**Background**

We sell ready-to-fly craft to drone racing pilots and clubs. We need a racing quadcopter for 5-inch propellers, sold built and tuned. The pilot adds goggles, radio and battery. Pilots fly it through gates at full speed, hit things often and repair it beside the track.

**Goals**

- 14.6 N of thrust from each rotor at full throttle, on a 22.2 V pack.
- Carry the pilot's 220 g six-cell pack.
- Dry mass no more than 330 g.
- Respond alike in roll and in pitch.
- The camera looks up at least 45 degrees, so that the pilot sees ahead in fast nose-down flight.
- A damaged limb can be changed at the track with hand tools and no soldering.

**Constraints**

- Fits in a 300 mm square with the propellers turning, and stands no more than 65 mm high without the pack.
- Takes common 5-inch propellers with a 5 mm bore and hubs up to 7 mm thick, since pilots carry their own spares.
- The video set is fixed: a camera with a 14 mm square body and a 12 mm lens barrel, and a transmitter board on a 20 x 20 mm M3 pattern. The video aerial (5.8 GHz) and control aerial (2.4 GHz) must stand clear of metal.
- The pack has an XT60 plug and reaches 25.2 V when full.
- The top offers a free 20 x 20 mm M3 hole pattern for a lap timer.
- The rotors stop if the radio link is lost.
- Duty: heats of about two minutes, with full throttle in short bursts. Dry weather, with grass and dust.
- 500 craft a year, at a middle price. Cost matters, but not ahead of flying well.
- Processes and suppliers are open.

## Design

**What full throttle does to the craft**

Four rotors give 4 × 14.6 = 58.4 N. I plan for 281 g dry, so with the 220 g pack the craft weighs 0.50 × 9.81 = 4.9 N, and thrust is twelve times weight. At that acceleration the pack and the 11 g tray under it pull on their strap with 0.231 × 58.4 / 0.50 = 27 N. These two loads size the frame. Crash loads have no upper limit, so I plan for repair.

**How close the rotors can stand**

Equal response in roll and pitch asks for motors on a square. The propeller sweeps 130 mm. A 180 mm diagonal puts neighbouring motors 127 mm apart, and the discs would overlap. A 220 mm diagonal still fits the 300 mm square, at 286 mm, but has longer, softer arms. I take 190 mm: motors 134.4 mm apart, 4.3 mm between discs, and about 2 mm from blade tip to top plate and camera shroud. The swept square is 134.4 + 130 = 264 mm.

**Four loose arms between two plates**

A one-piece cross has fewer parts, but one bent arm scraps it and the whole craft comes apart. I use four equal arms, clamped at the root between a bottom plate and a small middle plate. Each has one M3 x 30 screw on the 20 mm board pattern and one M3 x 12 into a post. Turned over, the same arm serves the other diagonal.

The arm is 5 mm thick and 6.5 mm wide, widening to 9 mm at its root screw. There the load is 14.6 × 80.9 = 1,180 N mm on a net width of 5.8 mm: 1,180 / (5.8 × 25 / 6) = 49 MPa. The arm's own bending lets the motor rise about 0.5 mm. A 3 mm arm would let it rise more than 2 mm.

The bottom plate's waist works harder. Two arms bend it with 2 × 14.6 × 67.2 = 1,960 N mm. On 19.5 mm width and 2 mm thickness that is 151 MPa, with no help counted from the middle plate or posts. Aluminium 7075-T6 yields near 500.

Carbon laminate would save about 30 g and spring back from knocks that bend aluminium. Aluminium sheet costs much less and is equally stiff in every direction, so I accept the bending. The middle plate is softer 6061-T6, so that steel press nuts clinch into it. A moulded TPU cross fills the 2 mm gaps between the roots. A 3 mm brace under each side ties front and rear motors together.

At 500 craft a year, plates, arms and braces are routed from sheet and anodised. Inside corners follow the cutter, and no tooling is needed.

**Pack below, aerials above**

A pack on top would cover the lap timer's holes and shade the video aerial. It hangs below, in a 12 mm strap round the frame's waist, against two 3 mm rubber pads. These hold it 1.35 mm clear of the screw heads. The price is that the craft lands on its pack. Dented or pierced cells can catch fire, so a flat polycarbonate tray lies under the pack, inside the same strap, and takes the knocks. It is routed from 3 mm sheet, 78 x 40 mm, to reach past a pack of about 75 x 38 mm. Under a plain sheet the strap would scrape through first, so it runs in a channel 1 mm deep. The tray weighs 8.8 cm³ × 1.2 = 11 g. Drop tests must show whether 3 mm is enough.

Round the frame, a pack 50 mm high and the tray, the strap's way is about 210 mm. A 220 mm strap would overlap by only 10 mm, so it is 250 mm long.

The video aerial lies in the groove of a TPU ring behind the top plate. The control aerial is a whip with 31 mm standing free to the rear, a quarter wave at 2.4 GHz. Its holder also cradles the supply capacitor.

**Turning the propellers**

The propeller needs about 0.165 N m at 29,500 rpm. A direct drive suits that speed, so there is no gearing. A 1,900 rpm/V winding gives 0.005 N m an ampere, so 33.5 A yields 0.168 N m. The 0.7 A to spare must also cover iron and bearing losses, and motors of this class commonly draw more than that unloaded. Their no-load current has to be measured and the peak current raised to suit; the 150 A trip leaves room for 37.5 A a motor. At 29,500 rpm its back-EMF is 15.5 V, which leaves 6.7 V of the 22.2 V for losses. A 1,500 rpm/V winding would leave only 2.5 V. The steady rating is 0.06 N m; hover needs about 0.014.

The stator is bought wound, 22 x 7 mm. Base, bell, flux ring and shaft are turned. Two 4 x 9 x 4 mm bearings sit in the base's tube. Thrust pulls the rotor upward, so a screw and washer below the shaft pass it through an O-ring into the lower bearing, which bears on a shoulder in the base. The 3.99 mm journal slides in the bearings, and the bell comes off by hand once that screw is out.

The M5 stud stands 13.8 mm above the seat: a 7 mm hub, a 6 mm nut and one 0.8 mm thread pitch. The propellers are moulded in polycarbonate, two of each hand, because diagonal pairs turn opposite ways to cancel torque. Their blades stay above 1 mm thick except close to their edges, so that they fill.

**Three boards under a 25 mm post**

Speed controller, flight controller and video transmitter stand on the four long screws with silicone grommets. Each level takes 5.6 mm, and the screws end 2 mm below the top plate. Posts of 20 mm would be too short. The posts leave 46.5 mm lengthwise, and the speed controller is 44.2 mm over its ears.

Each motor has six 40 V MOSFETs of 1.4 milliohm, against a 25.2 V pack. Two conduct at a time, so four motors at 33.5 A lose 4 × 2 × 0.0014 × 33.5² = 12.6 W, before switching losses. Only the air of the flight cools the board.

**Camera angle set by its mount**

A hinged bracket would allow adjustment, but it adds screws that slip in a crash. One moulded TPU piece holds the camera at 52 degrees and grips the front posts with two sleeves. Changing the angle means taking off the top plate and changing the mount.

**Wires**

Three 20 AWG leads lie side by side on each arm, taped down, and run to pads along the board's sides. The 14 AWG battery leads are tied to the rear holder, so that the posts take a pull. The 9 V video lead has five pins and the 5 V receiver lead four, so they can't be swapped.

**Building and mending it**

Damper and arms go on the bottom plate, then the middle plate and long screws, posts, pads, tray and strap, motors and braces. Receiver, rear holder and boards follow, then camera mount, ring, top plate and propellers.

To change an arm, open the strap, take off pack and tray, hold the nylon nut on top of its root screw, take out that screw, the post screw and three motor screws, and cut the tape. The motor stays on its leads while the arm slides out. A rear arm must be eased past the receiver.

**Check against the brief**

- Thrust 14.6 N a rotor at 22.2 V: calculated, but not shown at 33.5 A until the no-load loss is counted; to be tested.
- 220 g pack: met for strength, 151 MPa in the bottom plate against 500; the strap's grip is to be tested at 27 N, which counts the tray.
- Dry mass 330 g: to be weighed with the tray. I plan for 281 g, but aluminium could make that 311 g, which leaves only 19 g to spare.
- Alike in roll and pitch: met in rotor layout; tuning to be tested. The pack adds 0.22 × (75² − 38²) / 12 = 77 kg mm² more inertia in pitch than in roll, so the totals have to be worked out first.
- Camera at least 45 degrees: met, 52.
- Limb changed without soldering: met for an arm, five screws. Missed for a damaged stator, whose leads are soldered to the speed controller; they need plugs, which aren't drawn.
- 300 mm square: met, 264 mm. Height 65 mm: met, 61 mm from the tray to the top of the ring.
- 5 mm bore, hubs to 7 mm: met for propellers up to 130 mm across, which leave about 2 mm at the tips.
- Camera and transmitter: met. Aerials clear of metal: both stand outside the frame, but the video aerial ends about 6 mm from the top plate and the battery leads pass about 4 mm from the whip's root, so range is to be tested.
- XT60 and 25.2 V: met. The plug is rated at 60 A; bursts reach 134 A, so its heating is to be tested.
- Lap timer holes: met, but with 2 mm below them the screws must go in from underneath with the top plate off, and only button heads, 1.65 mm high, fit. That leaves 0.35 mm, and a long screw may be 0.42 mm over length, so ends that stand too high must be ground back.
- Stop on lost link: provided for in the controllers, to be tested.
- Two-minute heats: board and winding temperatures to be tested. It must not run at high load on the bench.
- Grass and dust: to be tested. The motors are open, with only bearing shields.
- 500 a year: met by the processes chosen. Middle price: not costed; parts and moulds have to be quoted before release.

The known weak spots are arms that stay bent after a crash, a pack that takes the landings, with its sides and ends bare, and no fuse: the controller trips at 150 A and the plug isolates. The trip can't clear a short in the battery leads or in a failed bridge, so each craft is to come with a current-limiting adapter for six cells, through which the pack is first connected after a crash or repair. It isn't in the model yet, and is to pass no more than 1 A. The boards need 9 × 0.6 + 5 × 0.3 + 3.3 × 0.15 = 7.4 W, about 0.4 A with the converters' losses, so they start through it. The adapter comes out before flight, and a short that arises later has only the plug to clear it. Both fire hazards stay open: the pack needs a guard round its sides and ends, and the plus lead a fuse that carries the bursts, or the buyer has to be asked whether the craft may fly without them.

The tray's drop tests, both fire hazards and the quotes hold up the release.

design.py (build123d, millimetres) builds the pieces and their assembly, and ends with product, the parts list, where each made piece names the folder of its shop programs. Its other words: bodies: what moves as one, the first standing still; joins: how the copies of a body hold; joints: a tree, each at 0 in the pose drawn; flexible: thin and springy; cables: drawn only; order: each copy with the way it comes from, and how far; show: about six seconds of the product at work; in_place: wound, tied or threaded where it sits; yearly: how many are made in a year; spec: the ratings, loads, sizes and flows of such a product; drives: what moves each axis; tools: tool points with their payload; balances: it walks, flies, swims or balances. Part 1 of 2:

FILE: design.py
"""5-inch true-X racing quadcopter with side braces. Nose toward -x, left side toward -y."""
import math

from build123d import *


# ---- Airframe. Heights are counted from the underside of the arms.
FRAME_ALLOY, CLINCH_ALLOY = "aluminium 7075-T6", "aluminium 6061-T6"  # the middle plate is softer, so that its nuts clinch
DIAGONAL = 190  # motor to motor
REACH = DIAGONAL / 2
ARM_T, ARM_W, PLATE_T, BRACE_T = 5, 6.5, 2, 3
M3_HOLE = 3.2
STACK = 20  # 20 x 20 M3 board standard
POST_AF, POST_L, POST_CLEAR, POST_Y = 4.5, 25, 46.5, 10  # the posts leave 46.5 free for the speed controller
POST_CORNERS = POST_AF / math.cos(math.radians(30))
POST_X = (POST_CLEAR + POST_CORNERS) / 2
POST_THREAD = 8
WAIST_R = 12  # blend from one arm into the next
ROOT_GAP, ROOT_TIP_R = 2, 1  # the wedge-shaped roots leave a cross-shaped gap for the damper
ROOT_W, ROOT_BLEND = 9, 6  # under the middle plate the root makes up for its screw hole
LUG_R, LUG_BLEND_IN, LUG_BLEND_OUT = 2.9, 2.5, 4.5  # side lug that carries a post
MOTOR_PCD = 16  # M3 on a 16 mm circle, the motor standard of the 22 mm class
PAD_HUB_R, PAD_LOBE_R, PAD_BLEND, PAD_NECK_BLEND = 5.5, 2.8, 3, 5
PAD_HOLE = 6.5  # room for the shaft screw
PAD_ANGLES = (45, 135, 225)  # three lobes; the outer one lies on the lug's side
BRACE_W, BRACE_EYE_R, BRACE_BLEND, BRACE_KNEE = 4.3, 2.8, 18, 9
# Outlines are (x, y, corner radius), for one quarter or one half.
TOP_OUTLINE = [(21.7, 6.7, 2.2), (29.1, 6.7, 3.2), (29.1, 12.4, 3.2), (18, 17.5, 12), (11.3, 15.2, 4), (7, 17.5, 3), (3.4, 15.1, 3), (0, 17, 3)]
TOP_WINDOW, TOP_WINDOW_R, TOP_RIB, TOP_BOSS_R = (7.8, 10.8), 2, 2.4, 3.7
BOTTOM_OUTLINE = [(26.6, 0, 20), (30.6, 13.6, 3.4), (8.6, 13.6, 5), (0, 7.4, 10)]
FRONT_BAY = [(-11, 2.5, 2), (-16.5, 8.2, 3), (-23.8, 8.2, 3)]
REAR_BAY = [(16.5, 8.2, 2.5), (23.8, 8.2, 3)]  # leaves a ledge for the receiver
MIDDLE_LOBE_R, MIDDLE_WAIST_R = 4.1, 9
CORE_WINDOW, CORE_WINDOW_PITCH, CORE_WINDOW_R = 5.4, 9.8, 1.5
PRESS_NUT_HOLE, PRESS_NUT_D, PRESS_NUT_H, PRESS_NUT_SHANK = 4.2, 6.3, 1.5, 0.9  # M3 self-clinching nut
PIN_HOLE, PIN_HOLE_R, PIN_PLAY = 2.9, 1.1, 0.1  # square hole for the damper's pin
DAMPER_SPAN, DAMPER_SQUEEZE, DAMPER_DRAFT = 20, 0.3, 0.6
GRIP_PAD_T = 3  # two pads reach past the screw heads and keep the battery off them
GRIP_PAD = [(6.5, 6.6, 1), (13.4, 6.6, 3), (13.4, 12.5, 1), (22.5, 12.5, 1), (22.5, 6.6, 3), (27.4, 6.6, 1)]
GRIP_WINDOW, GRIP_WINDOW_X, GRIP_WINDOW_R = (10.5, 11), 18.2, 3
STRAP_W, STRAP_T, STRAP_Y = 12, 0.8, 12.5  # battery strap, between the press nuts
TRAY, TRAY_R, TRAY_CHANNEL = (78, 40, 3), 5, (13, 1)  # shields the battery's underside; the strap runs in the channel, clear of the ground
BUTTON_H = 1.65  # ISO 7380 M3 head
FLOOR = PLATE_T + GRIP_PAD_T + TRAY[2]  # without its battery the craft stands on the tray, which then lies against the pads
POST_TOP = ARM_T + POST_L

# ---- Holders, of TPU 95A
SLEEVE_D, SLEEVE_BORE = 6.9, 4.9  # stretches 0.3 over the corners of a post
STRETCH, HOLDER_DRAFT = 0.2, 1  # seats are so much smaller than what they grip; draft
CAMERA_AT, CAMERA_TILT = (-35.8, 0, 30.3), 52  # middle of the lens face, degrees above level
CAMERA_W, CAMERA_BODY, LENS_D, LENS_L = 14, 7.5, 12, 11  # 14 mm nano camera standard
GLASS_D, GLASS_RISE, GLASS_SEAT = 9.4, 1.2, 1.4
SHROUD_D, SHROUD_L, SHROUD_BLEND, SHROUD_EDGE = 15.4, 6.5, 4.5, 0.7  # the round shroud flows into the square case
CASE_W, CASE_BACK, CASE_R, CASE_PLAY = 17, 16.8, 2, 0.2
HOOK_W, HOOK_Y, HOOK_T, HOOK_LIP = 3.5, 3.8, 1.6, 0.8  # four hooks close behind the camera
FRONT_SLEEVE_L, HOOD, HOOD_H = 20, (-27.5, -23), 6
SLEEVE_WINDOW, SLEEVE_WINDOW_Y, SLEEVE_WINDOW_R = (15.5, 26), 11.5, 1.2
SLEEVE_SLIT = 3.6  # where camera pocket and post meet
RING_AT, RING_R, RING_WALL = (34, 42.1), 11, 2.1
RING_TIP, RING_TIP_ANGLE, RING_TIP_R = 12, 33, 2.5  # the ring runs out to a blunt point
RING_W, RING_TAPER, RING_TAPER_ANGLE = 7, 6, 135  # mean width; it is widest toward the upper front
GROOVE_W, GROOVE_DEPTH, GROOVE_ARC = 0.9, 1.2, (60, 222)
REAR_SLEEVE_L, ARCH_R = 5, 5.2
BRIDGE_PLAN = [(25.2, 10, 0.5), (28.8, 11.5, 1), (31.5, 7, 3)]
BRIDGE_SHOULDER, BRIDGE_RISE, BRIDGE_R, BRIDGE_PLAY = 5.8, 4.2, 2.5, 0.4
LOW_SLEEVE, LOW_WALL_T, LOW_WALL_W, LOW_WALL_TOP, LOW_WALL_R = (7, 11.6), 2.4, 13.6, 22, 3
CAP_D, CAP_L, CAP_X, CAP_PITCH, CAP_LEAD_D = 10, 12.5, 23.4, 5, 1.3  # 470 uF 35 V
CRADLE_WALL, CRADLE_L, CRADLE_BEAD, CRADLE_BEAD_W = 1.4, 9.6, 0.5, 1
CAP_Z = CAP_D / 2 + CRADLE_WALL  # the cradle stands on the bottom plate
TIE_W, TIE_T, TIE_HEAD = 2.5, 1, (4.6, 3.6, 4.4)  # cable tie round cradle and battery leads
WHIP_D, WHIP_L, WHIP_Z, WHIP_BOSS_D, WHIP_BOSS_L = 1.6, 37, 19.5, 4, 6  # the receiver's aerial; 31 mm, a quarter wave, stand free

# ---- Motor, 2207 outrunner. Heights are counted from its mounting face.
FOOT_H, FOOT_R, FOOT_BLEND, BASE_HUB_D = 4, 2.6, 1.6, 11.8
TUBE_D, TUBE_TOP = 10.6, 14.6
BEARING_BORE, BEARING_D, BEARING_W, BEARING_INNER, BEARING_OUTER = 4, 9, 4, 5.6, 5.9  # size 684
BALL_D, BALL_PCD, RACE_PLAY = 1.3, 6.4, 0.1
BEARING_SEAT, BEARING_SHOULDER, LOWER_BEARING = 8.99, 8, 2.6  # only the outer rings are pressed
UPPER_BEARING = TUBE_TOP - BEARING_W
STATOR_D, STATOR_H, STATOR_Z, SLOTS = 22, 7, 6.6, 12
YOKE_R, TOOTH_W, SHOE_T, SLOT_MOUTH = 6.5, 1.7, 0.7, 1.3
TURNS, TURN_W, TURN_BUILD, COIL_END = 4, 0.8, (0.75, 1.1, 1.25, 1.45), (1, 1.5, 1.3, 1.6)
LEAD_D, LEAD_PITCH, LEAD_Z, LEAD_OUT, LEAD_STRAIGHT = 1.8, 2, 3, 11.5, 27  # 20 AWG
SPLICE_L, SPLICE_WALL = 3, 0.3  # a glue-lined sleeve holds the three splices, inside the rotor's rim
GLUE = 0.04  # bond line, on the diameter
BELL_D, FLUX_Z, FLUX_H = 26.8, 5.2, 9.8
FLUX_WALL = 1.2  # carries the magnets' flux under the steel's knee
FLUX_BORE, BELL_Z = BELL_D - 2 * FLUX_WALL, FLUX_Z + FLUX_H
POLES, AIR_GAP, MAGNET_H, MAGNET_ARC = 14, 0.2, 7.6, 21  # north and south in turn
SPIGOT_L, SPIGOT_PLAY, BELL_BORE, BELL_CEILING = 1.1, 0.02, 22.7, 15.6
COMB_L, COMB_PLAY = 1.5, 0.2  # teeth on the spigot space the magnets; play in degrees
PUTTY, PUTTY_ARC = 1, 40  # balancing putty, on the land below the magnets
BELL_RIM, BELL_EDGE, BELL_CROWN, SEAT_D, SEAT_Z = 17.2, 0.5, 19.2, 9.6, 20
WINDOWS, WINDOW_ARC, WINDOW_IN, WINDOW_OUT, WINDOW_R, SILL_Z, SPOKE_SLOPE = 5, 41, 6.8, 11.6, 1.1, 16.2, 30
WINDOW_FLOOR = BELL_CEILING - 0.3  # the windows end above the spigot, which keeps its full wall
SEAT_TEETH, SEAT_TOOTH_H = 24, 0.5  # face knurl that bites into the propeller's hub
SCALLOP_OUT = 15  # each window's bevelled mouth runs out past the rim
HUB_BORE, HUB_PRESS, COLLAR_D, COLLAR_STEP = 5.5, 0.03, 7, 0.3
JOURNAL_D = 3.99  # slides in the inner rings, so that the O-ring preloads them and the bell lifts off
SHAFT_TOP, STUD_D, STUD_THREAD, STUD_BORE, STUD_BORE_L = 33.8, 5, 9, 2, 8  # M5 stud; a pitch clear of the nut on a standard 7 mm hub
END_SCREW, END_THREAD, END_RING_CORD, END_RING_ROOM, END_WASHER_D, END_WASHER_T = 2.5, 5, 0.8, 0.65, 6, 0.5
SHAFT_END = LOWER_BEARING - END_RING_ROOM
LEAD_IN = 0.3

# ---- Propeller, 5.1 x 4.5 inch, three blades: about 14.6 N at 29,500 rpm and 0.165 N m. Heights are counted from the underside of the hub.
BLADES, PROP_HUB_D, PROP_HUB_H, PROP_BORE, PROP_HUB_EDGE = 3, 13.8, 6.5, 5.1, 0.5  # for an M5 stud
PROP_POCKETS, PROP_POCKET_D, PROP_POCKET_PCD, PROP_POCKET_L, PROP_DRAFT = 6, 2, 9.2, 4.8, 0.6
BLADE_NOSE_R, BLADE_TAIL_R, BLADE_CAMBER, BLADE_CREST = 0.4, 0.15, 0.04, 0.7  # an aerofoil, thickest at 0.7 of the chord from its 0.3 trailing edge
BLADE_WALL, BLADE_TAPER = 1.05, 1.1  # polycarbonate fills no long wall under 1, so the taper to that edge is short
BLADE = [  # leading edge x, y, z; trailing edge x, y, z; thickness
    ((12, 6.1, 6.7), (12, -5.3, 0.6), 1.9),
    ((18, 7, 7.7), (18, -5.7, 0.5), 1.6),
    ((26, 7.2, 7.9), (26, -5.1, 0.6), 1.5),
    ((35, 7.2, 7.4), (35, -3.3, 2), 1.35),
    ((44, 6.6, 6.8), (44, -2.1, 3.2), 1.25),
    ((52, 5.7, 6.3), (53, -1.6, 3.7), 1.2),
    ((58.5, 4.8, 5.8), (60.8, -1.5, 3.8), 1.2),
    ((62, 4.2, 5.5), (65, -1.5, 3.8), 1.2)]
BLADE_ROOT = [  # from inside the hub to the blade
    ((4, 3.4, 4.8), (4, -3.8, 1.6), 2.4),
    ((6, 4.2, 5.3), (6, -4.3, 1.3), 2.3),
    ((8, 4.9, 5.8), (8, -4.7, 1), 2.2),
    ((10, 5.6, 6.3), (10, -5, 0.8), 2.05),
    BLADE[0]]
FLARE_H, FLARE_L, FLARE_INSIDE = 0.5, 3, 0.6  # the root flares all round into the hub: height at its wall, length outside it, length inside it
NUT_AF, NUT_FLANGE_D, NUT_FLANGE_T, NUT_HEX_H, NUT_H, NUT_COLLAR_D, NUT_INSERT_D = 8, 10.5, 0.8, 4.4, 6, 7.6, 6.3

# ---- Electronics
BOARD_T, BOARD_HOLE = 1.6, 4
GROMMET_D, GROMMET_FLANGE = 5.4, 2  # the stack nuts squeeze each flange from 2.3 to this
GROMMET_H = BOARD_T + 2 * GROMMET_FLANGE
STACK_Z = ARM_T + PLATE_T + PRESS_NUT_H
ESC_Z, FC_Z, VTX_Z = (STACK_Z + GROMMET_FLANGE + k * GROMMET_H for k in range(3))
ESC_L, ESC_W, ESC_R = 35.4, 35, 1
EAR_X, EAR_Y, EAR_R, EAR_HOLE = 19.5, 8, 2.6, 1.8
MOTOR_PAD_PITCH, MOTOR_PAD_Y, MOTOR_PAD = 5.75, 15.35, (4.9, 3.3)
BATTERY_PAD_X, BATTERY_PAD_Y, BATTERY_PAD = 19.4, 3.2, (4.4, 4)
FC_W, FC_R = 27, 3.5  # flight controller and video transmitter
SOCKET_L, SOCKET_H, SOCKET_WALL, PLUG_L, PLUG_IN, PLUG_GRIP, PIN_PITCH = 4.3, 2.9, 0.4, 5, 3, 0.04, 1  # JST SH
HARNESS_PINS, VIDEO_PINS, RADIO_PINS = 8, 5, 4  # each lead has its own count, so that the 5 V receiver's plug can't go into the 9 V socket
SOCKET_X, RADIO_SOCKET_Y, VIDEO_SOCKET_Y, VTX_SOCKET_Y = 12.8, 4.1, -3.6, -3.1  # the sockets' mouths
SHIELD, COAX_AT, COAX_D = (14, 14, 2), (11, 3.5), 0.8
RECEIVER, RECEIVER_X, RECEIVER_TAPE, RECEIVER_COAX = (10, 10, 1), 17, (4.4, 9, 1), (2.5, 2.5)
POWER_D, SIGNAL_D = 3.4, 0.6  # 14 AWG and 30 AWG
XT60, XT60_PITCH, XT60_CUP, XT60_AT = (16, 15.6, 8.1), 7.2, 4, (58, 27)
TAPE_AT, TAPE_W, TAPE_T = 51, 9, 0.25

# ---- Layout. Each corner: heading of its arm, turn of its bell and of its propeller, sense of rotation seen from above.
CORNERS = {"front left": (225, 244, 199, -1), "front right": (135, 226, 164, 1), "rear right": (45, 208, 140, -1), "rear left": (315, 190, 105, 1)}
QUARTERS = [(-1, -1), (-1, 1), (1, 1), (1, -1)]
POSTS = [(i * POST_X, j * POST_Y) for i, j in QUARTERS]
STACK_HOLES = [(i * STACK / 2, j * STACK / 2) for i, j in QUARTERS]
MOTOR_XY = REACH * math.cos(math.radians(45))
CAMERA = Plane(CAMERA_AT, (0, -1, 0), (-math.cos(math.radians(CAMERA_TILT)), 0, math.sin(math.radians(CAMERA_TILT))))
UP = (Align.CENTER, Align.CENTER, Align.MIN)
DOWN = (Align.CENTER, Align.CENTER, Align.MAX)


def polar(radius, degrees):
    return radius * math.cos(math.radians(degrees)), radius * math.sin(math.radians(degrees))


def both_sides(half):
    """An outline's corners on +y, followed by their mirror images."""
    return half + [(x, -y, r) for x, y, r in reversed(half) if y]


def all_round(quarter):
    return both_sides(quarter + [(-x, y, r) for x, y, r in reversed(quarter) if x])


def rounded(corners):
    """A face from corners (x, y, radius)."""
    with BuildSketch() as face:
        with BuildLine():
            FilletPolyline(*[c[:2] for c in corners], radius=[c[2] for c in corners], close=True)
        make_face()
    return face.sketch


def near(sketch, *points):
    """The corners of a sketch that lie nearest to the points."""
    return [sketch.vertices().sort_by_distance((*p, 0))[0] for p in points]


def turned(profile):
    """A body of revolution about z from (radius, z) corners."""
    with BuildPart() as body:
        with BuildSketch(Plane.XZ):
            with BuildLine():
                Polyline(*profile, close=True)
            make_face()
        revolve(axis=Axis.Z)
    return body.part


# ================================================================ Airframe
LUG = tuple(Vector(POST_X, -POST_Y).rotate(Axis.Z, 45))[:2]
ARM_HOLES = [(STACK / math.sqrt(2), 0), LUG] + [(REACH + x, y) for x, y in (polar(MOTOR_PCD / 2, a) for a in PAD_ANGLES)]


def make_arm():
    """Lies along x from the centre of the craft. Turned over, it serves the other diagonal."""
    side, tip = ARM_W / 2, ROOT_GAP / math.sqrt(2)
    waist = WAIST_R + side
    (lobe_x, lobe_y), blend_y = ARM_HOLES[3], side + PAD_NECK_BLEND
    neck = lobe_x - math.sqrt((PAD_NECK_BLEND + PAD_LOBE_R) ** 2 - (blend_y - lobe_y) ** 2)
    with BuildSketch() as flare:  # from the shank into the two inner lobes
        Polygon((neck, -blend_y), (lobe_x, -lobe_y), (lobe_x, lobe_y), (neck, blend_y), align=None)
        with Locations((neck, blend_y), (neck, -blend_y)):
            Circle(PAD_NECK_BLEND, mode=Mode.SUBTRACT)
    with BuildPart() as arm:
        with BuildSketch() as plan:
            Polygon((tip, 0), (waist, tip - waist), (waist, waist - tip), align=None)  # root wedge
            with Locations((waist, waist), (waist, -waist)):
                Circle(WAIST_R, mode=Mode.SUBTRACT)
            with Locations((waist, 0)):
                Rectangle(REACH - waist, ARM_W, align=(Align.MIN, Align.CENTER))
            with Locations(ARM_HOLES[0]):  # full width up to the stack screw
                Circle(ROOT_W / 2)
                Rectangle(2 * ROOT_W / 3, ROOT_W, align=(Align.MAX, Align.CENTER))
            with Locations((LUG[0], LUG[1] / 2)):
                SlotCenterToCenter(LUG[1], 2 * LUG_R, rotation=90)
            with Locations((REACH, 0)):
                Circle(PAD_HUB_R)
            for angle in PAD_ANGLES:
                with Locations(Pos(REACH, 0) * Rot(0, 0, angle) * Pos(MOTOR_PCD / 4, 0)):
                    SlotCenterToCenter(MOTOR_PCD / 2, 2 * PAD_LOBE_R)
            fillet(near(plan, (tip, 0)), ROOT_TIP_R)
            fillet(near(plan, *[(ARM_HOLES[0][0] + x, j * y) for j in (-1, 1) for x, y in ((side, side), (-ROOT_W / 2, ROOT_W / 2))]), ROOT_BLEND)
            fillet(near(plan, (LUG[0] - LUG_R, side)), LUG_BLEND_IN)
            fillet(near(plan, (LUG[0] + LUG_R, side)), LUG_BLEND_OUT)
            on_hub = [v for v in plan.vertices() if abs(math.hypot(v.X - REACH, v.Y) - PAD_HUB_R) < 0.01 and abs(v.Y) > 0.01]
            fillet(on_hub, PAD_BLEND)
            add(flare.sketch)
            with Locations(ARM_HOLES):
                Circle(M3_HOLE / 2, mode=Mode.SUBTRACT)
            with Locations((REACH, 0)):
                Circle(PAD_HOLE / 2, mode=Mode.SUBTRACT)
        extrude(amount=ARM_T)
    return arm.part


BRACE_HOLES = [(i * x, y) for i in (-1, 1) for x, y in ((MOTOR_XY - MOTOR_PCD / 2, 0), (MOTOR_XY, -MOTOR_PCD / 2))]


def make_brace():
    """Lies along x through two motor axes; each end takes the two inner screws of a motor."""
    eye, slant = BRACE_HOLES[2][0], MOTOR_PCD / math.sqrt(2)
    with BuildPart() as brace:
        with BuildSketch() as plan:
            Rectangle(2 * eye, BRACE_W)
            for i in (-1, 1):
                with Locations((i * (eye + MOTOR_PCD / 4), -MOTOR_PCD / 4)):
                    SlotCenterToCenter(slant, 2 * BRACE_EYE_R, rotation=-45 * i)
            fillet(near(plan, *[(i * (eye - BRACE_EYE_R / 2), -BRACE_W / 2) for i in (-1, 1)]), BRACE_BLEND)
            fillet(near(plan, *[(i * (eye - BRACE_EYE_R), BRACE_W / 2) for i in (-1, 1)]), BRACE_KNEE)
            with Locations(BRACE_HOLES):
                Circle(M3_HOLE / 2, mode=Mode.SUBTRACT)
        extrude(amount=BRACE_T)
    return brace.part


def make_bottom_plate():
    with BuildPart() as plate:
        with BuildSketch():
            add(rounded(all_round(BOTTOM_OUTLINE)))
            add(rounded(both_sides(FRONT_BAY)), mode=Mode.SUBTRACT)
            add(rounded(both_sides(REAR_BAY)), mode=Mode.SUBTRACT)
            with Locations(STACK_HOLES + POSTS):
                Circle(M3_HOLE / 2, mode=Mode.SUBTRACT)
        extrude(amount=PLATE_T)
    return plate.part


def make_middle_plate():
    with BuildPart() as plate:
        with BuildSketch() as plan:
            for angle in (45, -45):
                SlotCenterToCenter(STACK * math.sqrt(2), 2 * MIDDLE_LOBE_R, rotation=angle)
            fillet(plan.vertices().sort_by_distance((0, 0, 0))[:4], MIDDLE_WAIST_R)
            with GridLocations(CORE_WINDOW_PITCH, CORE_WINDOW_PITCH, 2, 2):
                RectangleRounded(CORE_WINDOW, CORE_WINDOW, CORE_WINDOW_R, mode=Mode.SUBTRACT)
            RectangleRounded(PIN_HOLE, PIN_HOLE, PIN_HOLE_R, rotation=45, mode=Mode.SUBTRACT)
            with Locations(STACK_HOLES):
                Circle(PRESS_NUT_HOLE / 2, mode=Mode.SUBTRACT)
        extrude(amount=PLATE_T)
    return plate.part


TOP_HOLES = POSTS + STACK_HOLES + [(0, 0)]


def make_top_plate():
    with BuildSketch() as windows:
        with GridLocations(TOP_WINDOW[0] + TOP_RIB, TOP_WINDOW[1] + TOP_RIB, 4, 2):
            Rectangle(*TOP_WINDOW)
        with Locations(STACK_HOLES):  # bosses round the transmitter's holes
            Circle(TOP_BOSS_R, mode=Mode.SUBTRACT)
        fillet(windows.vertices(), TOP_WINDOW_R)
    with BuildPart() as plate:
        with BuildSketch():
            add(rounded(all_round(TOP_OUTLINE)))
            add(windows.sketch, mode=Mode.SUBTRACT)
            with Locations(TOP_HOLES):
                Circle(M3_HOLE / 2, mode=Mode.SUBTRACT)
        extrude(amount=PLATE_T)
    return plate.part


def damper_section(z):
    less = 2 * z * math.tan(math.radians(DAMPER_DRAFT))
    with BuildSketch(Plane.XY.offset(z)) as cross:
        for angle in (0, 90):
            RectangleRounded(DAMPER_SPAN - less, ROOT_GAP + DAMPER_SQUEEZE - less, ROOT_GAP / 4, rotation=angle)
        fillet(cross.vertices().sort_by_distance((0, 0, 0))[:4], ROOT_TIP_R)
    return cross.sketch


def make_damper():
    """A cross that the four roots squeeze; its pin stands in the middle plate."""
    with BuildPart() as damper:
        loft([damper_section(0), damper_section(ARM_T)], ruled=True)
        with BuildSketch(Plane.XY.offset(ARM_T)):
            RectangleRounded(PIN_HOLE - 2 * PIN_PLAY, PIN_HOLE - 2 * PIN_PLAY, PIN_HOLE_R - PIN_PLAY, rotation=45)
        extrude(amount=PLATE_T)
    return damper.part


def make_battery_pad():
    """Lies along x from the centre of the craft, notched round two stack screws and two post screws."""
    with BuildPart() as pad:
        with BuildSketch():
            add(rounded(both_sides(GRIP_PAD)))
            with Locations((GRIP_WINDOW_X, 0)):
                RectangleRounded(*GRIP_WINDOW, GRIP_WINDOW_R, mode=Mode.SUBTRACT)
        extrude(amount=GRIP_PAD_T, dir=(0, 0, 1))
    return pad.part


def make_battery_tray():
    """Stands on z = 0, with the strap's channel across its underside."""
    with BuildPart() as tray:
        with BuildSketch():
            RectangleRounded(TRAY[0], TRAY[1], TRAY_R)
        extrude(amount=TRAY[2])
        Box(TRAY_CHANNEL[0], TRAY[1], TRAY_CHANNEL[1], align=(Align.CENTER, Align.CENTER, Align.MIN), mode=Mode.SUBTRACT)
    return tray.part


def make_post():
    r, c = POST_CORNERS / 2, LEAD_IN
    with BuildPart() as post:
        with BuildSketch():
            RegularPolygon(r, 6)
        extrude(amount=POST_L)
        add(turned([(0, 0), (r - c, 0), (r + c, 2 * c), (r + c, POST_L - 2 * c), (r - c, POST_L), (0, POST_L)]), mode=Mode.INTERSECT)
        for end in (Plane.XY.offset(POST_L), Plane.XY.rotated((180, 0, 0))):
            with Locations(end):
                add(tapped_hole(3, 0.5, POST_THREAD), mode=Mode.SUBTRACT)
    return post.part


def drilled_depth(pitch, thread):
    return thread + 3 * pitch


def tapped_hole(d, pitch, thread):
    """A blind thread below z = 0, with its deeper core hole and the drill's point."""
    core, deep = (d - pitch) / 2, drilled_depth(pitch, thread)
    return turned([(0, 0), (d / 2, 0), (d / 2, -thread), (core, -thread), (core, -deep), (0, -deep - core / math.tan(math.radians(70)))])


# ================================================================ Holders
def sleeve_bore(length):
    """A post's way through a sleeve that stands on z = 0, with its lead-in."""
    r = SLEEVE_BORE / 2
    return turned([(0, 0), (r + LEAD_IN, 0), (r, 2 * LEAD_IN), (r, length), (0, length)])


def make_camera_mount():
    """Lens shroud, camera case and two post sleeves in one piece. The camera goes in from behind, past four hooks."""
    front, back, low = SHROUD_L + SHROUD_BLEND, LENS_L + CAMERA_BODY, POST_TOP - FRONT_SLEEVE_L
    pocket, slope = (CAMERA_W + CASE_PLAY) / 2, math.tan(math.radians(HOLDER_DRAFT))
    wall = lambda depth: CASE_W / 2 - (depth - front) * slope
    with BuildPart() as mount:
        with BuildSketch(CAMERA.offset(-front)) as square:
            RectangleRounded(CASE_W, CASE_W, CASE_R)
        extrude(amount=front - CASE_BACK, taper=HOLDER_DRAFT)
        with BuildSketch(CAMERA.offset(-front)):
            add(square.sketch_local)
        with BuildSketch(CAMERA.offset(-SHROUD_L)):
            with BuildLine():  # an arc to each side and each corner of the square
                turns = [90 * k + j * 30 for k in range(4) for j in (-1, 1)]
                for a, b in zip(turns, turns[1:] + [turns[0] + 360]):
                    CenterArc((0, 0), SHROUD_D / 2, a, b - a)
            make_face()
        loft(ruled=True)
        with BuildPart(CAMERA) as shroud:
            Cone(SHROUD_D / 2, SHROUD_D / 2 - SHROUD_L * slope, SHROUD_L, align=DOWN)
            fillet(shroud.faces().sort_by(Axis(CAMERA_AT, CAMERA.z_dir))[-1].edges(), SHROUD_EDGE)
        with Locations((HOOD[0], 0, POST_TOP)):
            Box(HOOD[1] - HOOD[0], 2 * POST_Y, HOOD_H, align=(Align.MIN, Align.CENTER, Align.MAX))
        with Locations([(x, y, low) for x, y in POSTS[:2]]):
            Cylinder(SLEEVE_D / 2, FRONT_SLEEVE_L, align=UP)
            add(sleeve_bore(FRONT_SLEEVE_L), mode=Mode.SUBTRACT)
        with BuildSketch(Plane.YZ.offset(-POST_X)):  # a window in the outer side of each sleeve
            with Locations([(j * (SLEEVE_WINDOW_Y + SLEEVE_D / 2), sum(SLEEVE_WINDOW) / 2) for j in (-1, 1)]):
                RectangleRounded(SLEEVE_D, SLEEVE_WINDOW[1] - SLEEVE_WINDOW[0], SLEEVE_WINDOW_R)
        extrude(amount=SLEEVE_D, both=True, mode=Mode.SUBTRACT)
        with Locations(CAMERA):
            Cylinder((LENS_D - STRETCH) / 2, back, align=DOWN, mode=Mode.SUBTRACT)
        with Locations(CAMERA.offset(-LENS_L)):
            Cone(LENS_D / 2 + LEAD_IN, (LENS_D - STRETCH) / 2, 2 * LEAD_IN, align=UP, mode=Mode.SUBTRACT)
        with BuildSketch(CAMERA.offset(-LENS_L)):
            RectangleRounded(2 * pocket, 2 * pocket, CASE_R / 2)
        extrude(amount=-back, taper=-HOLDER_DRAFT, mode=Mode.SUBTRACT)
        with BuildPart(mode=Mode.SUBTRACT):
            with BuildSketch(CAMERA.offset(-LENS_L)):
                Rectangle(2 * POST_Y, 2 * pocket)
            extrude(amount=-back)
            with Locations((-POST_X, 0, low + SLEEVE_SLIT)):
                Box(SLEEVE_SLIT, 2 * POST_Y, FRONT_SLEEVE_L, align=UP, mode=Mode.INTERSECT)
        root, lip, end = pocket + (CASE_BACK - LENS_L) * slope, CAMERA_W / 2 - HOOK_LIP, back + HOOK_T
        hook = [(root, CASE_BACK), (root, back), (lip, back), (lip, back + HOOK_T / 3), (root, end), (wall(end), end), (wall(CASE_BACK), CASE_BACK)]
        for turn in (0, 180):
            with BuildSketch(*[CAMERA.location * Rot(0, 0, turn) * Plane.YZ.offset(j * HOOK_Y).location for j in (-1, 1)]):
                Polygon(*[(y, -depth) for y, depth in hook], align=None)
            extrude(amount=HOOK_W / 2, both=True)
    return mount.part


def teardrop(radius, tip, tip_radius):
    with BuildSketch() as drop:
        Circle(radius)
        spread = math.degrees(math.acos(radius / tip))
        Polygon((0, 0), polar(radius, RING_TIP_ANGLE - spread), polar(tip, RING_TIP_ANGLE), polar(radius, RING_TIP_ANGLE + spread), align=None)
        fillet(near(drop, polar(tip, RING_TIP_ANGLE)), tip_radius)
    return drop.sketch


RING = Plane((RING_AT[0], 0, RING_AT[1]), (1, 0, 0), (0, -1, 0))


def make_ring_holder():
    """An arch between two post sleeves, carrying the ring in whose groove the aerial lies."""
    low, top = POST_TOP - REAR_SLEEVE_L, POST_TOP + BRIDGE_RISE
    wide = POST_Y + SLEEVE_D / 2
    with BuildPart() as holder:
        with BuildSketch(Plane.YZ.offset(POST_X)) as arch:
            Polygon((-wide, low), (wide, low), (wide, low + REAR_SLEEVE_L / 2), (BRIDGE_SHOULDER, top), (-BRIDGE_SHOULDER, top), (-wide, low + REAR_SLEEVE_L / 2), align=None)
            fillet(arch.vertices().group_by(Axis.Y)[-1], BRIDGE_R)
            with Locations((0, low)):
                Circle(ARCH_R, mode=Mode.SUBTRACT)
        extrude(amount=RING_R, both=True)
        extrude(rounded(both_sides(BRIDGE_PLAN)), amount=2 * top, dir=(0, 0, 1), mode=Mode.INTERSECT)
        with BuildSketch(Plane.XZ) as side:  # the bridge rounds down to the top plate
            with Locations((BRIDGE_PLAN[0][0] - LEAD_IN, top + LEAD_IN)):
                Rectangle(RING_R, top, align=(Align.MIN, Align.MAX))
            fillet(side.vertices().group_by(Axis.Y)[-1].sort_by(Axis.X)[0], BRIDGE_R)
        extrude(amount=wide, both=True, mode=Mode.INTERSECT)
        with Locations([(x, y, POST_TOP) for x, y in POSTS[2:]]):
            Cylinder(TOP_OUTLINE[1][2] + BRIDGE_PLAY, 2 * BRIDGE_RISE, align=UP, mode=Mode.SUBTRACT)  # room for the top plate
            Cylinder(SLEEVE_D / 2, REAR_SLEEVE_L, align=DOWN)
        with Locations([(x, y, low) for x, y in POSTS[2:]]):
            add(sleeve_bore(REAR_SLEEVE_L), mode=Mode.SUBTRACT)
        with BuildSketch(RING):
            Circle(RING_R - 0.6 * RING_WALL)
        extrude(amount=wide, both=True, mode=Mode.SUBTRACT)
        with BuildPart() as ring:
            with BuildSketch(RING):
                add(teardrop(RING_R, RING_TIP, RING_TIP_R))
                add(teardrop(RING_R - RING_WALL, RING_TIP - RING_WALL * RING_TIP / RING_R, RING_TIP_R), mode=Mode.SUBTRACT)
            extrude(amount=RING_W, both=True)
            lean = Vector(*polar(math.tan(math.radians(RING_TAPER)), RING_TAPER_ANGLE))
            for j in (-1, 1):
                split(bisect_by=Plane((RING_AT[0], j * RING_W / 2, RING_AT[1]), z_dir=(lean.X, -j, lean.Y)))
            fillet([e for f in ring.faces() if f.inner_wires() for e in f.edges()], SHROUD_EDGE)
        with BuildSketch(RING):
            with BuildLine():
                CenterArc((0, 0), RING_R, GROOVE_ARC[0], GROOVE_ARC[1] - GROOVE_ARC[0])
            trace(line_width=2 * GROOVE_DEPTH)
        extrude(amount=GROOVE_W / 2, both=True, mode=Mode.SUBTRACT)
    return holder.part


POWER_Z = ESC_Z + BOARD_T + POWER_D / 2


def make_lead_holder():
    """Cradles the capacitor and carries the receiver's aerial. The battery leads pass its wall and are tied down on the cradle, so that the posts take a pull on them."""
    low, high = LOW_SLEEVE
    r, slope, rear, end = CAP_D / 2 + CRADLE_WALL, math.tan(math.radians(HOLDER_DRAFT)), POST_X + LOW_WALL_T / 2 - CAP_X, CRADLE_L - CRADLE_BEAD_W
    neck, bore = r - (end - rear) * slope, (CAP_D - STRETCH) / 2
    with BuildPart() as holder:
        with BuildSketch(Plane.YZ.offset(POST_X)) as wall:
            with Locations((0, low)):
                Rectangle(LOW_WALL_W, LOW_WALL_TOP - low, align=(Align.CENTER, Align.MIN))
                fillet(wall.vertices().group_by(Axis.Y)[-1], LOW_WALL_R)
                Rectangle(2 * POST_Y, high - low, align=(Align.CENTER, Align.MIN))
        extrude(amount=LOW_WALL_T / 2, both=True)
        with Locations([(x, y, low) for x, y in POSTS[2:]]):
            Cylinder(SLEEVE_D / 2, high - low, align=UP)
            add(sleeve_bore(high - low), mode=Mode.SUBTRACT)
        with Locations(Plane.YZ.offset(CAP_X) * Pos(0, CAP_Z)):  # the bead at its end keeps the tie on
            add(turned([(0, 0), (r, 0), (r, rear), (neck, end), (neck + CRADLE_BEAD, end + CRADLE_BEAD_W / 2), (neck + CRADLE_BEAD, CRADLE_L), (0, CRADLE_L)]))
            add(turned([(0, 0), (bore, 0), (bore, CRADLE_L - 2 * LEAD_IN), (bore + LEAD_IN, CRADLE_L), (0, CRADLE_L)]), mode=Mode.SUBTRACT)
        with Locations(Plane.YZ.offset(POST_X - LOW_WALL_T / 2) * Pos(0, WHIP_Z)):
            Cone(WHIP_BOSS_D / 2, WHIP_BOSS_D / 2 - WHIP_BOSS_L * slope, WHIP_BOSS_L, align=UP)
            Cylinder((WHIP_D - STRETCH) / 2, WHIP_BOSS_L, align=UP, mode=Mode.SUBTRACT)
        with BuildSketch(Plane.YZ.offset(CAP_X)):
            with Locations((-BATTERY_PAD_Y, POWER_Z), (BATTERY_PAD_Y, POWER_Z)):
                Circle(POWER_D / 2)
        extrude(amount=CRADLE_L, mode=Mode.SUBTRACT)
    return holder.part


# ================================================================ Motor
FOOT_HOLES = [polar(MOTOR_PCD / 2, 45 + 90 * k) for k in range(4)]


def make_motor_base():
    """Four tapped feet round a tube that holds the bearings inside and the stator outside."""
    c, seat, web, tube = LEAD_IN, BEARING_SEAT / 2, BEARING_SHOULDER / 2, (TUBE_D - GLUE) / 2
    with BuildPart() as base:
        with BuildSketch() as feet:
            Circle(BASE_HUB_D / 2)
            for angle in (45, -45):
                SlotCenterToCenter(MOTOR_PCD, 2 * FOOT_R, rotation=angle)
            fillet([v for v in feet.vertices() if abs(math.hypot(v.X, v.Y) - BASE_HUB_D / 2) < 0.01 and abs(v.Y) > 0.01], FOOT_BLEND)
            with Locations(FOOT_HOLES):
                Circle(3 / 2, mode=Mode.SUBTRACT)  # M3
        extrude(amount=FOOT_H)
        add(turned([(0, FOOT_H), (BASE_HUB_D / 2, FOOT_H), (BASE_HUB_D / 2, STATOR_Z), (tube, STATOR_Z), (tube, TUBE_TOP - c), (tube - c, TUBE_TOP), (0, TUBE_TOP)]))
        add(turned([(0, 0), (seat + c, 0), (seat, c), (seat, LOWER_BEARING + BEARING_W), (web, LOWER_BEARING + BEARING_W), (web, UPPER_BEARING),
                    (seat, UPPER_BEARING), (seat, TUBE_TOP - c / 2), (seat + c / 2, TUBE_TOP), (0, TUBE_TOP)]), mode=Mode.SUBTRACT)
    return base.part


def make_stator_core():
    with BuildPart() as core:
        with BuildSketch(Plane.XY.offset(STATOR_Z)):
            Circle(STATOR_D / 2)
            Circle(STATOR_D / 2 - SHOE_T, mode=Mode.SUBTRACT)
            with PolarLocations(STATOR_D / 2, SLOTS, 180 / SLOTS):
                Rectangle(4 * SHOE_T, SLOT_MOUTH, mode=Mode.SUBTRACT)
            with PolarLocations(0, SLOTS):
                Rectangle((STATOR_D - SHOE_T) / 2, TOOTH_W, align=(Align.MIN, Align.CENTER))
            Circle(YOKE_R)
            Circle(TUBE_D / 2, mode=Mode.SUBTRACT)
        extrude(amount=STATOR_H)
    return core.part


def make_winding():
    """Twelve coils, the links between them and the three lead-outs, which point to -x."""
    first, middle = YOKE_R + LEAD_IN, STATOR_Z + STATOR_H / 2
    with BuildPart() as coil:
        for k in range(TURNS):
            with BuildSketch(Plane.YZ.offset(first + k * TURN_W)):
                with Locations((0, middle)):
                    RectangleRounded(TOOTH_W + 2 * TURN_BUILD[k], STATOR_H + 2 * COIL_END[k], TURN_BUILD[k] + TOOTH_W / 4)
                    Rectangle(TOOTH_W, STATOR_H, mode=Mode.SUBTRACT)
            extrude(amount=TURN_W)
    with BuildPart() as winding:
        with PolarLocations(0, SLOTS):
            add(coil.part)
        link = STATOR_Z - max(COIL_END)
        add(turned([(YOKE_R, link), (first + TURN_W / 2, link), (first + TURN_W / 2, link + TURN_W), (YOKE_R, link + TURN_W)]))
        for k in (-1, 0, 1):
            with Locations((-first - TURN_W / 4, k * LEAD_PITCH, LEAD_Z)):
                Cylinder(TURN_W / 2, link + TURN_W / 2 - LEAD_Z, align=UP)
                with Locations(Rot(0, -90, 0) * Pos(0, 0, -TURN_W * 3 / 4)):
                    Cylinder(TURN_W * 3 / 4, LEAD_OUT - first + TURN_W / 2, align=UP)
    return winding.part


def make_splice_sleeve():
    with BuildPart() as sleeve:
        with BuildSketch(Plane.YZ.offset(-LEAD_OUT)):
            with Locations((0, LEAD_Z)):
                SlotCenterToCenter(2 * LEAD_PITCH, LEAD_D + 2 * SPLICE_WALL)
                with GridLocations(LEAD_PITCH, 0, 3, 1):
                    Circle(TURN_W * 3 / 4, mode=Mode.SUBTRACT)
        extrude(amount=SPLICE_L)
    return sleeve.part


def make_flux_ring():
    with BuildPart() as ring:
        Cylinder(BELL_D / 2, FLUX_H, align=UP)
        Cylinder(FLUX_BORE / 2, FLUX_H, align=UP, mode=Mode.SUBTRACT)
        chamfer(ring.edges().filter_by(GeomType.CIRCLE).group_by(SortBy.RADIUS)[0].sort_by(Axis.Z)[-1], LEAD_IN / 2)
        chamfer(ring.edges().filter_by(GeomType.CIRCLE).group_by(SortBy.RADIUS)[-1].sort_by(Axis.Z)[0], LEAD_IN)
    return ring.part


def make_magnet():
    inner, outer = STATOR_D / 2 + AIR_GAP, (FLUX_BORE - GLUE) / 2
    with BuildPart() as magnet:
        with BuildSketch(Plane.XZ):
            with Locations((inner, 0)):
                Rectangle(outer - inner, MAGNET_H, align=(Align.MIN, Align.MIN))
        revolve(axis=Axis.Z, revolution_arc=MAGNET_ARC)
    return magnet.part


def make_putty():
    with BuildPart() as putty:
        with BuildSketch(Plane.XZ):
            with Locations((FLUX_BORE / 2, 0)):
                Rectangle(PUTTY, PUTTY, align=(Align.MAX, Align.MIN))
        revolve(axis=Axis.Z, revolution_arc=PUTTY_ARC)
    return putty.part


def bell_window(outer):
    """A sector along +x between two spokes."""
    with BuildSketch() as window:
        Polygon(polar(WINDOW_IN, -WINDOW_ARC / 2), polar(2 * outer, -WINDOW_ARC / 2), polar(2 * outer, WINDOW_ARC / 2), polar(WINDOW_IN, WINDOW_ARC / 2), align=None)
        Circle(outer, mode=Mode.INTERSECT)
        fillet(window.vertices(), WINDOW_R)
    return window.sketch


BELL_OUTSIDE = [(SEAT_D / 2, SEAT_Z), (SEAT_D / 2, BELL_CROWN), (BELL_D / 2 - BELL_EDGE, BELL_RIM), (BELL_D / 2, BELL_RIM - BELL_EDGE), (BELL_D / 2, BELL_Z)]


def make_bell():
    spigot, low, c = (FLUX_BORE - SPIGOT_PLAY) / 2, BELL_Z - SPIGOT_L - COMB_L, LEAD_IN
    with BuildPart() as bell:
        add(turned([(HUB_BORE / 2, SEAT_Z), *BELL_OUTSIDE, (spigot, BELL_Z), (spigot, low + c), (spigot - c, low), (BELL_BORE / 2, low),
                    (BELL_BORE / 2, BELL_CEILING), (HUB_BORE / 2, BELL_CEILING)]))
        with BuildSketch(Plane.XY.offset(low)):  # a notch for each magnet
            with PolarLocations(0, POLES, MAGNET_ARC / 2):
                Polygon((0, 0), polar(BELL_D, -(MAGNET_ARC + COMB_PLAY) / 2), polar(BELL_D, (MAGNET_ARC + COMB_PLAY) / 2), align=None)
        extrude(amount=COMB_L, mode=Mode.SUBTRACT)
        with BuildSketch(Plane.XY.offset(WINDOW_FLOOR)):
            with PolarLocations(0, WINDOWS):
                add(bell_window(WINDOW_OUT))
        extrude(amount=SEAT_Z - WINDOW_FLOOR, mode=Mode.SUBTRACT)
        with BuildPart(mode=Mode.PRIVATE) as scallop:  # opens each window through the rim and bevels the spokes
            extrude(Plane.XY.offset(SILL_Z) * bell_window(SCALLOP_OUT), amount=SEAT_Z - SILL_Z, dir=(0, 0, 1), taper=-SPOKE_SLOPE)
        for k in range(WINDOWS):
            add(scallop.part, rotation=(0, 0, k * 360 / WINDOWS), mode=Mode.SUBTRACT)
        half = SEAT_TOOTH_H * math.tan(math.radians(SPOKE_SLOPE))
        with BuildPart(mode=Mode.PRIVATE) as groove:
            with BuildSketch(Plane.YZ.offset(HUB_BORE / 2 - c)):
                Polygon((0, SEAT_Z - SEAT_TOOTH_H), (half, SEAT_Z), (-half, SEAT_Z), align=None)
            extrude(amount=(SEAT_D - HUB_BORE) / 2 + 2 * c)
        with PolarLocations(0, SEAT_TEETH):
            add(groove.part, mode=Mode.SUBTRACT)
    return bell.part


def make_shaft():
    """Journal, collar, press seat for the bell, and the hollow M5 stud."""
    c, journal, seat, stud = LEAD_IN, JOURNAL_D / 2, (HUB_BORE + HUB_PRESS) / 2, STUD_D / 2
    point = SHAFT_TOP - STUD_BORE_L - STUD_BORE / 2 / math.tan(math.radians(70))
    with BuildPart() as shaft:
        add(turned([(0, SHAFT_END), (journal - c / 2, SHAFT_END), (journal, SHAFT_END + c / 2), (journal, TUBE_TOP), (BEARING_INNER / 2, TUBE_TOP), (BEARING_INNER / 2, TUBE_TOP + COLLAR_STEP),
                    (COLLAR_D / 2, TUBE_TOP + COLLAR_STEP), (COLLAR_D / 2, BELL_CEILING), (seat, BELL_CEILING), (seat, SEAT_Z - 3 * c), (stud, SEAT_Z - c),
                    (stud, SHAFT_TOP - c), (stud - c, SHAFT_TOP), (STUD_BORE / 2, SHAFT_TOP), (STUD_BORE / 2, SHAFT_TOP - STUD_BORE_L), (0, point)]))
        with Locations(Pos(0, 0, SHAFT_END) * Rot(180, 0, 0)):
            add(tapped_hole(END_SCREW, 0.45, END_THREAD), mode=Mode.SUBTRACT)
    return shaft.part


# ================================================================ Propeller
def flared(point, way):
    """A point of the blade's skin, moved outward by the flare at the root."""
    outside = max(math.hypot(point.X, point.Y) - PROP_HUB_D / 2, -FLARE_INSIDE)
    return point + way * FLARE_H * max(1 - outside / FLARE_L, 0) ** 2


def blade_line(row, side):
    """Points from trailing to leading edge on the upper face (1), the mean line (0) or the lower face (-1)."""
    along = (Vector(row[0]) - Vector(row[1])).normalized()
    lead, trail = Vector(row[0]) - along * BLADE_NOSE_R, Vector(row[1]) + along * BLADE_TAIL_R
    chord, square = lead - trail, along.cross(Vector(0, 0, 1)).cross(along).normalized()
    taper, wall, crest = BLADE_TAPER / chord.length, BLADE_WALL / 2, row[2] / 2
    foil = [(0, BLADE_TAIL_R), (taper / 2, BLADE_TAIL_R + 0.58 * (wall - BLADE_TAIL_R)), (taper, wall),
            ((taper + BLADE_CREST) / 2, (wall + 3 * crest) / 4), (BLADE_CREST, crest), (1, BLADE_NOSE_R)]  # place on the chord, half thickness
    return [flared(trail + chord * t + square * (4 * BLADE_CAMBER * chord.length * t * (1 - t) + side * half), square * side) for t, half in foil]


def blade_section(row):
    upper, lower = blade_line(row, 1), blade_line(row, -1)
    lead, trail = Vector(row[0]), Vector(row[1])
    along = (lead - trail).normalized()
    with BuildLine() as section:
        Spline(*upper)
        ThreePointArc(upper[-1], flared(lead, along), lower[-1])
        Spline(*lower[::-1])
        ThreePointArc(lower[0], flared(trail, -along), upper[0])
    return Face(section.wire())


def make_propeller_ccw():
    with BuildPart() as blade:
        loft([blade_section(row) for row in BLADE_ROOT])
        loft([blade_section(row) for row in BLADE])
    with BuildPart() as propeller:
        Cone(PROP_HUB_D / 2, PROP_HUB_D / 2 - PROP_HUB_H * math.tan(math.radians(PROP_DRAFT)), PROP_HUB_H, align=UP)
        fillet(propeller.edges().group_by(Axis.Z)[-1], PROP_HUB_EDGE)
        with PolarLocations(0, BLADES):
            add(blade.part)
        Cylinder(PROP_BORE / 2, PROP_HUB_H, align=UP, mode=Mode.SUBTRACT)
        with BuildSketch():  # cored from below
            with PolarLocations(PROP_POCKET_PCD / 2, PROP_POCKETS):
                Circle(PROP_POCKET_D / 2)
        extrude(amount=PROP_POCKET_L, taper=PROP_DRAFT, mode=Mode.SUBTRACT)
    return propeller.part


def make_propeller_cw():
    with BuildPart() as propeller:
        add(make_propeller_ccw())
        mirror(about=Plane.XZ, mode=Mode.REPLACE)
    return propeller.part


# ================================================================ Boards
EARS = [(i * EAR_X, j * EAR_Y) for i, j in QUARTERS]

def make_speed_controller():
    with BuildPart() as board:
        with BuildSketch() as plan:
            RectangleRounded(ESC_L, ESC_W, ESC_R)
            with Locations((0, -EAR_Y), (0, EAR_Y)):
                SlotCenterToCenter(2 * EAR_X, 2 * EAR_R)
            Rectangle(EAR_X + EAR_R, 2 * EAR_Y, align=(Align.MIN, Align.CENTER))  # tab with the battery pads
            fillet([v for v in plan.vertices() if abs(abs(v.X) - ESC_L / 2) < 0.01 and abs(v.Y) < ESC_W / 3], ESC_R)
            with Locations(EARS):
                Circle(EAR_HOLE / 2, mode=Mode.SUBTRACT)
            with Locations(STACK_HOLES):
                Circle(BOARD_HOLE / 2, mode=Mode.SUBTRACT)
        extrude(amount=BOARD_T)
    return board.part


def make_flight_controller():
    with BuildPart() as board:
        with BuildSketch():
            RectangleRounded(FC_W, FC_W, FC_R)
            with Locations(STACK_HOLES):
                Circle(BOARD_HOLE / 2, mode=Mode.SUBTRACT)
        extrude(amount=BOARD_T)
    return board.part


# ================================================================ Bought parts
def screw(d, length, head_d, head_h, key, button):
    with BuildPart() as part:
        with BuildSketch(Plane.XZ):
            with BuildLine():
                Polyline((0, head_h), (0, -length), (0.38 * d, -length), (d / 2, 0.12 * d - length), (d / 2, 0), (head_d / 2, 0), (head_d / 2, head_h * (0.15 if button else 0.9)))
                if button:
                    RadiusArc((head_d / 2, head_h * 0.15), (key * 0.62, head_h), -head_d * 0.55)
                else:
                    Line((head_d / 2, head_h * 0.9), (head_d * 0.45, head_h))
                Line((key * 0.62 if button else head_d * 0.45, head_h), (0, head_h))
            make_face()
        revolve(axis=Axis.Z)
        with BuildSketch(Plane.XY.offset(head_h)):
            RegularPolygon(key / 2, 6, major_radius=False)
        extrude(amount=-0.6 * head_h, mode=Mode.SUBTRACT)
    return part.part


def button_screw(length):
    return screw(3, length, 5.7, BUTTON_H, 2, True)  # ISO 7380 M3


def ring(bore, outside, height):
    return turned([(bore / 2, 0), (outside / 2, 0), (outside / 2, height), (bore / 2, height)])


def make_outer_ring():
    with BuildPart() as outer:
        add(ring(BEARING_OUTER, BEARING_D, BEARING_W))
        with Locations((0, 0, BEARING_W / 2)):
            Torus(BALL_PCD / 2, BALL_D / 2)
    return outer.part


def make_inner_ring():
    with BuildPart() as inner:
        add(ring(BEARING_BORE, BEARING_INNER, BEARING_W))
        with Locations((0, 0, BEARING_W / 2)):
            Torus(BALL_PCD / 2, (BALL_D + RACE_PLAY) / 2, mode=Mode.SUBTRACT)  # raceway
    return inner.part


def make_press_nut():
    return turned([(1.5, -PRESS_NUT_SHANK), (PRESS_NUT_HOLE / 2, -PRESS_NUT_SHANK), (PRESS_NUT_HOLE / 2, 0), (PRESS_NUT_D / 2, 0), (PRESS_NUT_D / 2, PRESS_NUT_H), (1.5, PRESS_NUT_H)])


def make_stack_nut():
    with BuildPart() as nut:
        with BuildSketch():
            RegularPolygon(5.5 / 2, 6, major_radius=False)  # ISO 4032 M3
            Circle(3 / 2, mode=Mode.SUBTRACT)
        extrude(amount=2.4)
    return nut.part


def make_prop_nut():
    flange, collar, c = NUT_FLANGE_D / 2, NUT_COLLAR_D / 2, LEAD_IN
    with BuildPart() as nut:
        with BuildSketch():
            RegularPolygon(NUT_AF / 2, 6, major_radius=False)
        extrude(amount=NUT_HEX_H)
        add(turned([(0, 0), (flange, 0), (flange, NUT_HEX_H - 3 * c), (collar, NUT_HEX_H), (0, NUT_HEX_H)]), mode=Mode.INTERSECT)
        add(turned([(0, 0), (flange, 0), (flange, NUT_FLANGE_T), (collar, 2 * NUT_FLANGE_T), (collar, NUT_H - 2 * c), (collar - c, NUT_H), (0, NUT_H)]))
        Cylinder(STUD_D / 2, NUT_H, align=UP, mode=Mode.SUBTRACT)
        with Locations((0, 0, NUT_HEX_H)):
            Cylinder(NUT_INSERT_D / 2, NUT_H, align=UP, mode=Mode.SUBTRACT)
    return nut.part


def make_end_ring():
    with BuildPart() as o_ring:
        Torus((BEARING_BORE + END_RING_CORD) / 2, END_RING_CORD / 2)
    return o_ring.part


def make_grommet():
    r, neck, f = GROMMET_D / 2, BOARD_HOLE / 2, GROMMET_FLANGE
    return turned([(1.5, 0), (r - LEAD_IN, 0), (r, LEAD_IN), (r, f), (neck, f), (neck, f + BOARD_T), (r, f + BOARD_T), (r, GROMMET_H - LEAD_IN), (r - LEAD_IN, GROMMET_H), (1.5, GROMMET_H)])


def make_camera():
    with BuildPart() as camera:
        with BuildSketch(Plane.XY.offset(-LENS_L)):
            RectangleRounded(CAMERA_W, CAMERA_W, CASE_R / 2)
        extrude(amount=-CAMERA_BODY)
        Cylinder(LENS_D / 2, LENS_L, align=DOWN)
        chamfer(camera.edges().group_by(Axis.Z)[-1], LEAD_IN)
        Cylinder(GLASS_D / 2, GLASS_SEAT + LEAD_IN, align=DOWN, mode=Mode.SUBTRACT)
    return camera.part


def make_lens():
    r, rim = GLASS_D / 2, -GLASS_SEAT
    with BuildPart() as lens:
        with BuildSketch(Plane.XZ):
            with BuildLine():
                Polyline((0, rim + GLASS_RISE), (0, rim - LEAD_IN), (r, rim - LEAD_IN), (r, rim))
                TangentArc((0, rim + GLASS_RISE), (r, rim), tangent=(1, 0))
            make_face()
        revolve(axis=Axis.Z)
    return lens.part


def plug_section(pins, grip=0):
    """A plug's cross-section, with the two ribs that key it."""
    wide, high = (pins + 0.8) * PIN_PITCH, SOCKET_H - 2 * SOCKET_WALL
    with BuildSketch() as section:
        with Locations((0, SOCKET_H / 2)):
            Rectangle(wide, high)
        with Locations((0, SOCKET_H / 2 - high / 4)):
            Rectangle(wide + SOCKET_WALL + grip, high / 4)
    return section.sketch


def make_socket(pins):
    """Stands on z = 0 with its mouth at x = 0, facing +x."""
    with BuildPart() as socket:
        Box(SOCKET_L, (pins + 2) * PIN_PITCH, SOCKET_H, align=(Align.MAX, Align.CENTER, Align.MIN))
        extrude(Plane.YZ * plug_section(pins), amount=PLUG_IN, dir=(-1, 0, 0), mode=Mode.SUBTRACT)
    return socket.part


def make_plug(pins):
    with BuildPart() as plug:
        extrude(Plane.YZ.offset(-PLUG_IN) * plug_section(pins, PLUG_GRIP), amount=PLUG_L, dir=(1, 0, 0))
        with Locations((PLUG_L - PLUG_IN, 0, SOCKET_H / 2)):
            Box(PIN_PITCH, (pins + 2) * PIN_PITCH, SOCKET_H - SOCKET_WALL, align=(Align.MAX, Align.CENTER, Align.CENTER))  # finger grip
    return plug.part


def make_transmitter():
    with BuildPart() as unit:
        add(make_flight_controller())
        with Locations((0, 0, BOARD_T)):
            with Locations((-FC_W / 2, 0)):  # camera socket
                Box(SOCKET_L, CAMERA_W * 0.8, BOARD_T, align=(Align.MIN, Align.CENTER, Align.MIN))
            with Locations(COAX_AT):  # U.FL aerial socket
                Cylinder(1.25, 2, align=UP)
    return unit.part


def make_shield():
    with BuildPart() as can:
        Box(*SHIELD, align=UP)
        fillet(can.edges().filter_by(Axis.Z), 1)
        chamfer(can.edges().group_by(Axis.Z)[-1], LEAD_IN)
    return can.part


AERIAL_D = GROOVE_W + STRETCH
AERIAL_R, AERIAL_ARC = RING_R - GROOVE_DEPTH + AERIAL_D / 2, (GROOVE_ARC[0] + 5, GROOVE_ARC[1] - 17)


def make_aerial():
    with BuildPart() as aerial:
        with BuildSketch(Plane.XZ):
            with Locations((AERIAL_R, 0)):
                Circle(AERIAL_D / 2)
        revolve(axis=Axis.Z, revolution_arc=AERIAL_ARC[1] - AERIAL_ARC[0])
    return aerial.part


def make_receiver():
    with BuildPart() as unit:
        Box(*RECEIVER, align=UP)
        with Locations((-2, 2, RECEIVER[2])):
            Box(4, 4, 0.9, align=UP)  # radio chip
        with Locations((*RECEIVER_COAX, RECEIVER[2])):
            Cylinder(1.25, 2, align=UP)  # U.FL aerial socket
    return unit.part


def make_whip():
    with BuildPart() as whip:
        Cylinder(WHIP_D / 2, WHIP_L, align=UP)
        fillet(whip.edges().sort_by(Axis.Z)[-1], WHIP_D / 3)
    return whip.part


def make_lead_tie():
    """Drawn tight round the cradle and both battery leads, its tail cut off."""
    r, lead = CAP_D / 2 + CRADLE_WALL - CRADLE_BEAD / 2, Vector(BATTERY_PAD_Y, POWER_Z - CAP_Z)
    angle = math.degrees(math.atan2(lead.Y, lead.X) - math.acos((r - POWER_D / 2) / lead.length))  # where the band leaves the cradle
    with BuildSketch() as bundle:
        with BuildLine():
            CenterArc((0, 0), r, -90, 90 + angle)
            corner = CenterArc(lead, POWER_D / 2, angle, 90 - angle)
            Line(polar(r, angle), corner @ 0)
            Line(corner @ 1, (0, lead.Y + POWER_D / 2))
            mirror(about=Plane.YZ)
        make_face()
    with BuildPart() as tie:
        with BuildSketch(Plane.YZ):
            add(bundle.sketch)
            offset(amount=TIE_T)
            add(bundle.sketch, mode=Mode.SUBTRACT)
        extrude(amount=TIE_W / 2, both=True)
        with Locations((0, r + TIE_T / 2, 0)):
            Box(*TIE_HEAD, align=(Align.CENTER, Align.MIN, Align.MAX))
    return tie.part


def make_strap():
    """Closed round the waist of the frame and the tray. A battery goes in between pads and tray; until then the spare length is pressed onto the strap itself."""
    side, top = STRAP_Y + STRAP_T / 2, ARM_T + PLATE_T + STRAP_T / 2
    edge, low = TRAY[1] / 2 + STRAP_T, TRAY_CHANNEL[1] - FLOOR - STRAP_T / 2
    half = [(side, top), (side, -PLATE_T), (edge, -PLATE_T - GRIP_PAD_T / 2), (edge, low)]
    middle = rounded([(y, z, STRAP_T) for y, z in half] + [(-y, z, STRAP_T) for y, z in reversed(half)])
    with BuildPart() as strap:
        with BuildSketch(Plane.YZ):
            add(offset(middle, STRAP_T / 2, mode=Mode.PRIVATE))
            add(offset(middle, -STRAP_T / 2, mode=Mode.PRIVATE), mode=Mode.SUBTRACT)
        extrude(amount=STRAP_W / 2, both=True)
    return strap.part


def make_receiver_tape():
    with BuildPart() as tape:
        Box(*RECEIVER_TAPE, align=UP)
    return tape.part


def make_capacitor():
    with BuildPart() as can:
        Cylinder(CAP_D / 2, CAP_L, align=UP)
        fillet(can.edges().filter_by(GeomType.CIRCLE), 0.6)
    return can.part


def make_battery_plug():
    """XT60, male. The leads enter at x = 0: plus on the square side, at +y, and minus on the bevelled side."""
    length, wide, high = XT60
    key = high / 3
    with BuildSketch() as shell:
        Polygon((wide / 2, high / 2), (key - wide / 2, high / 2), (-wide / 2, high / 2 - key), (-wide / 2, key - high / 2), (key - wide / 2, -high / 2), (wide / 2, -high / 2), align=None)
    with BuildPart() as plug:
        extrude(Plane.YZ * shell.sketch, amount=length, dir=(1, 0, 0))
        with BuildSketch(Plane.YZ.offset(length)):
            add(shell.sketch)
            offset(amount=-0.8)
        extrude(amount=-length / 2, mode=Mode.SUBTRACT)
        with Locations([Plane.YZ * Pos(j * XT60_PITCH / 2, 0) for j in (-1, 1)]):
            Cylinder(3.5 / 2, length - 1, align=UP)  # pins
            Cylinder(POWER_D / 2 + 0.7, XT60_CUP, align=DOWN)  # sleeved solder cups
    return plug.part
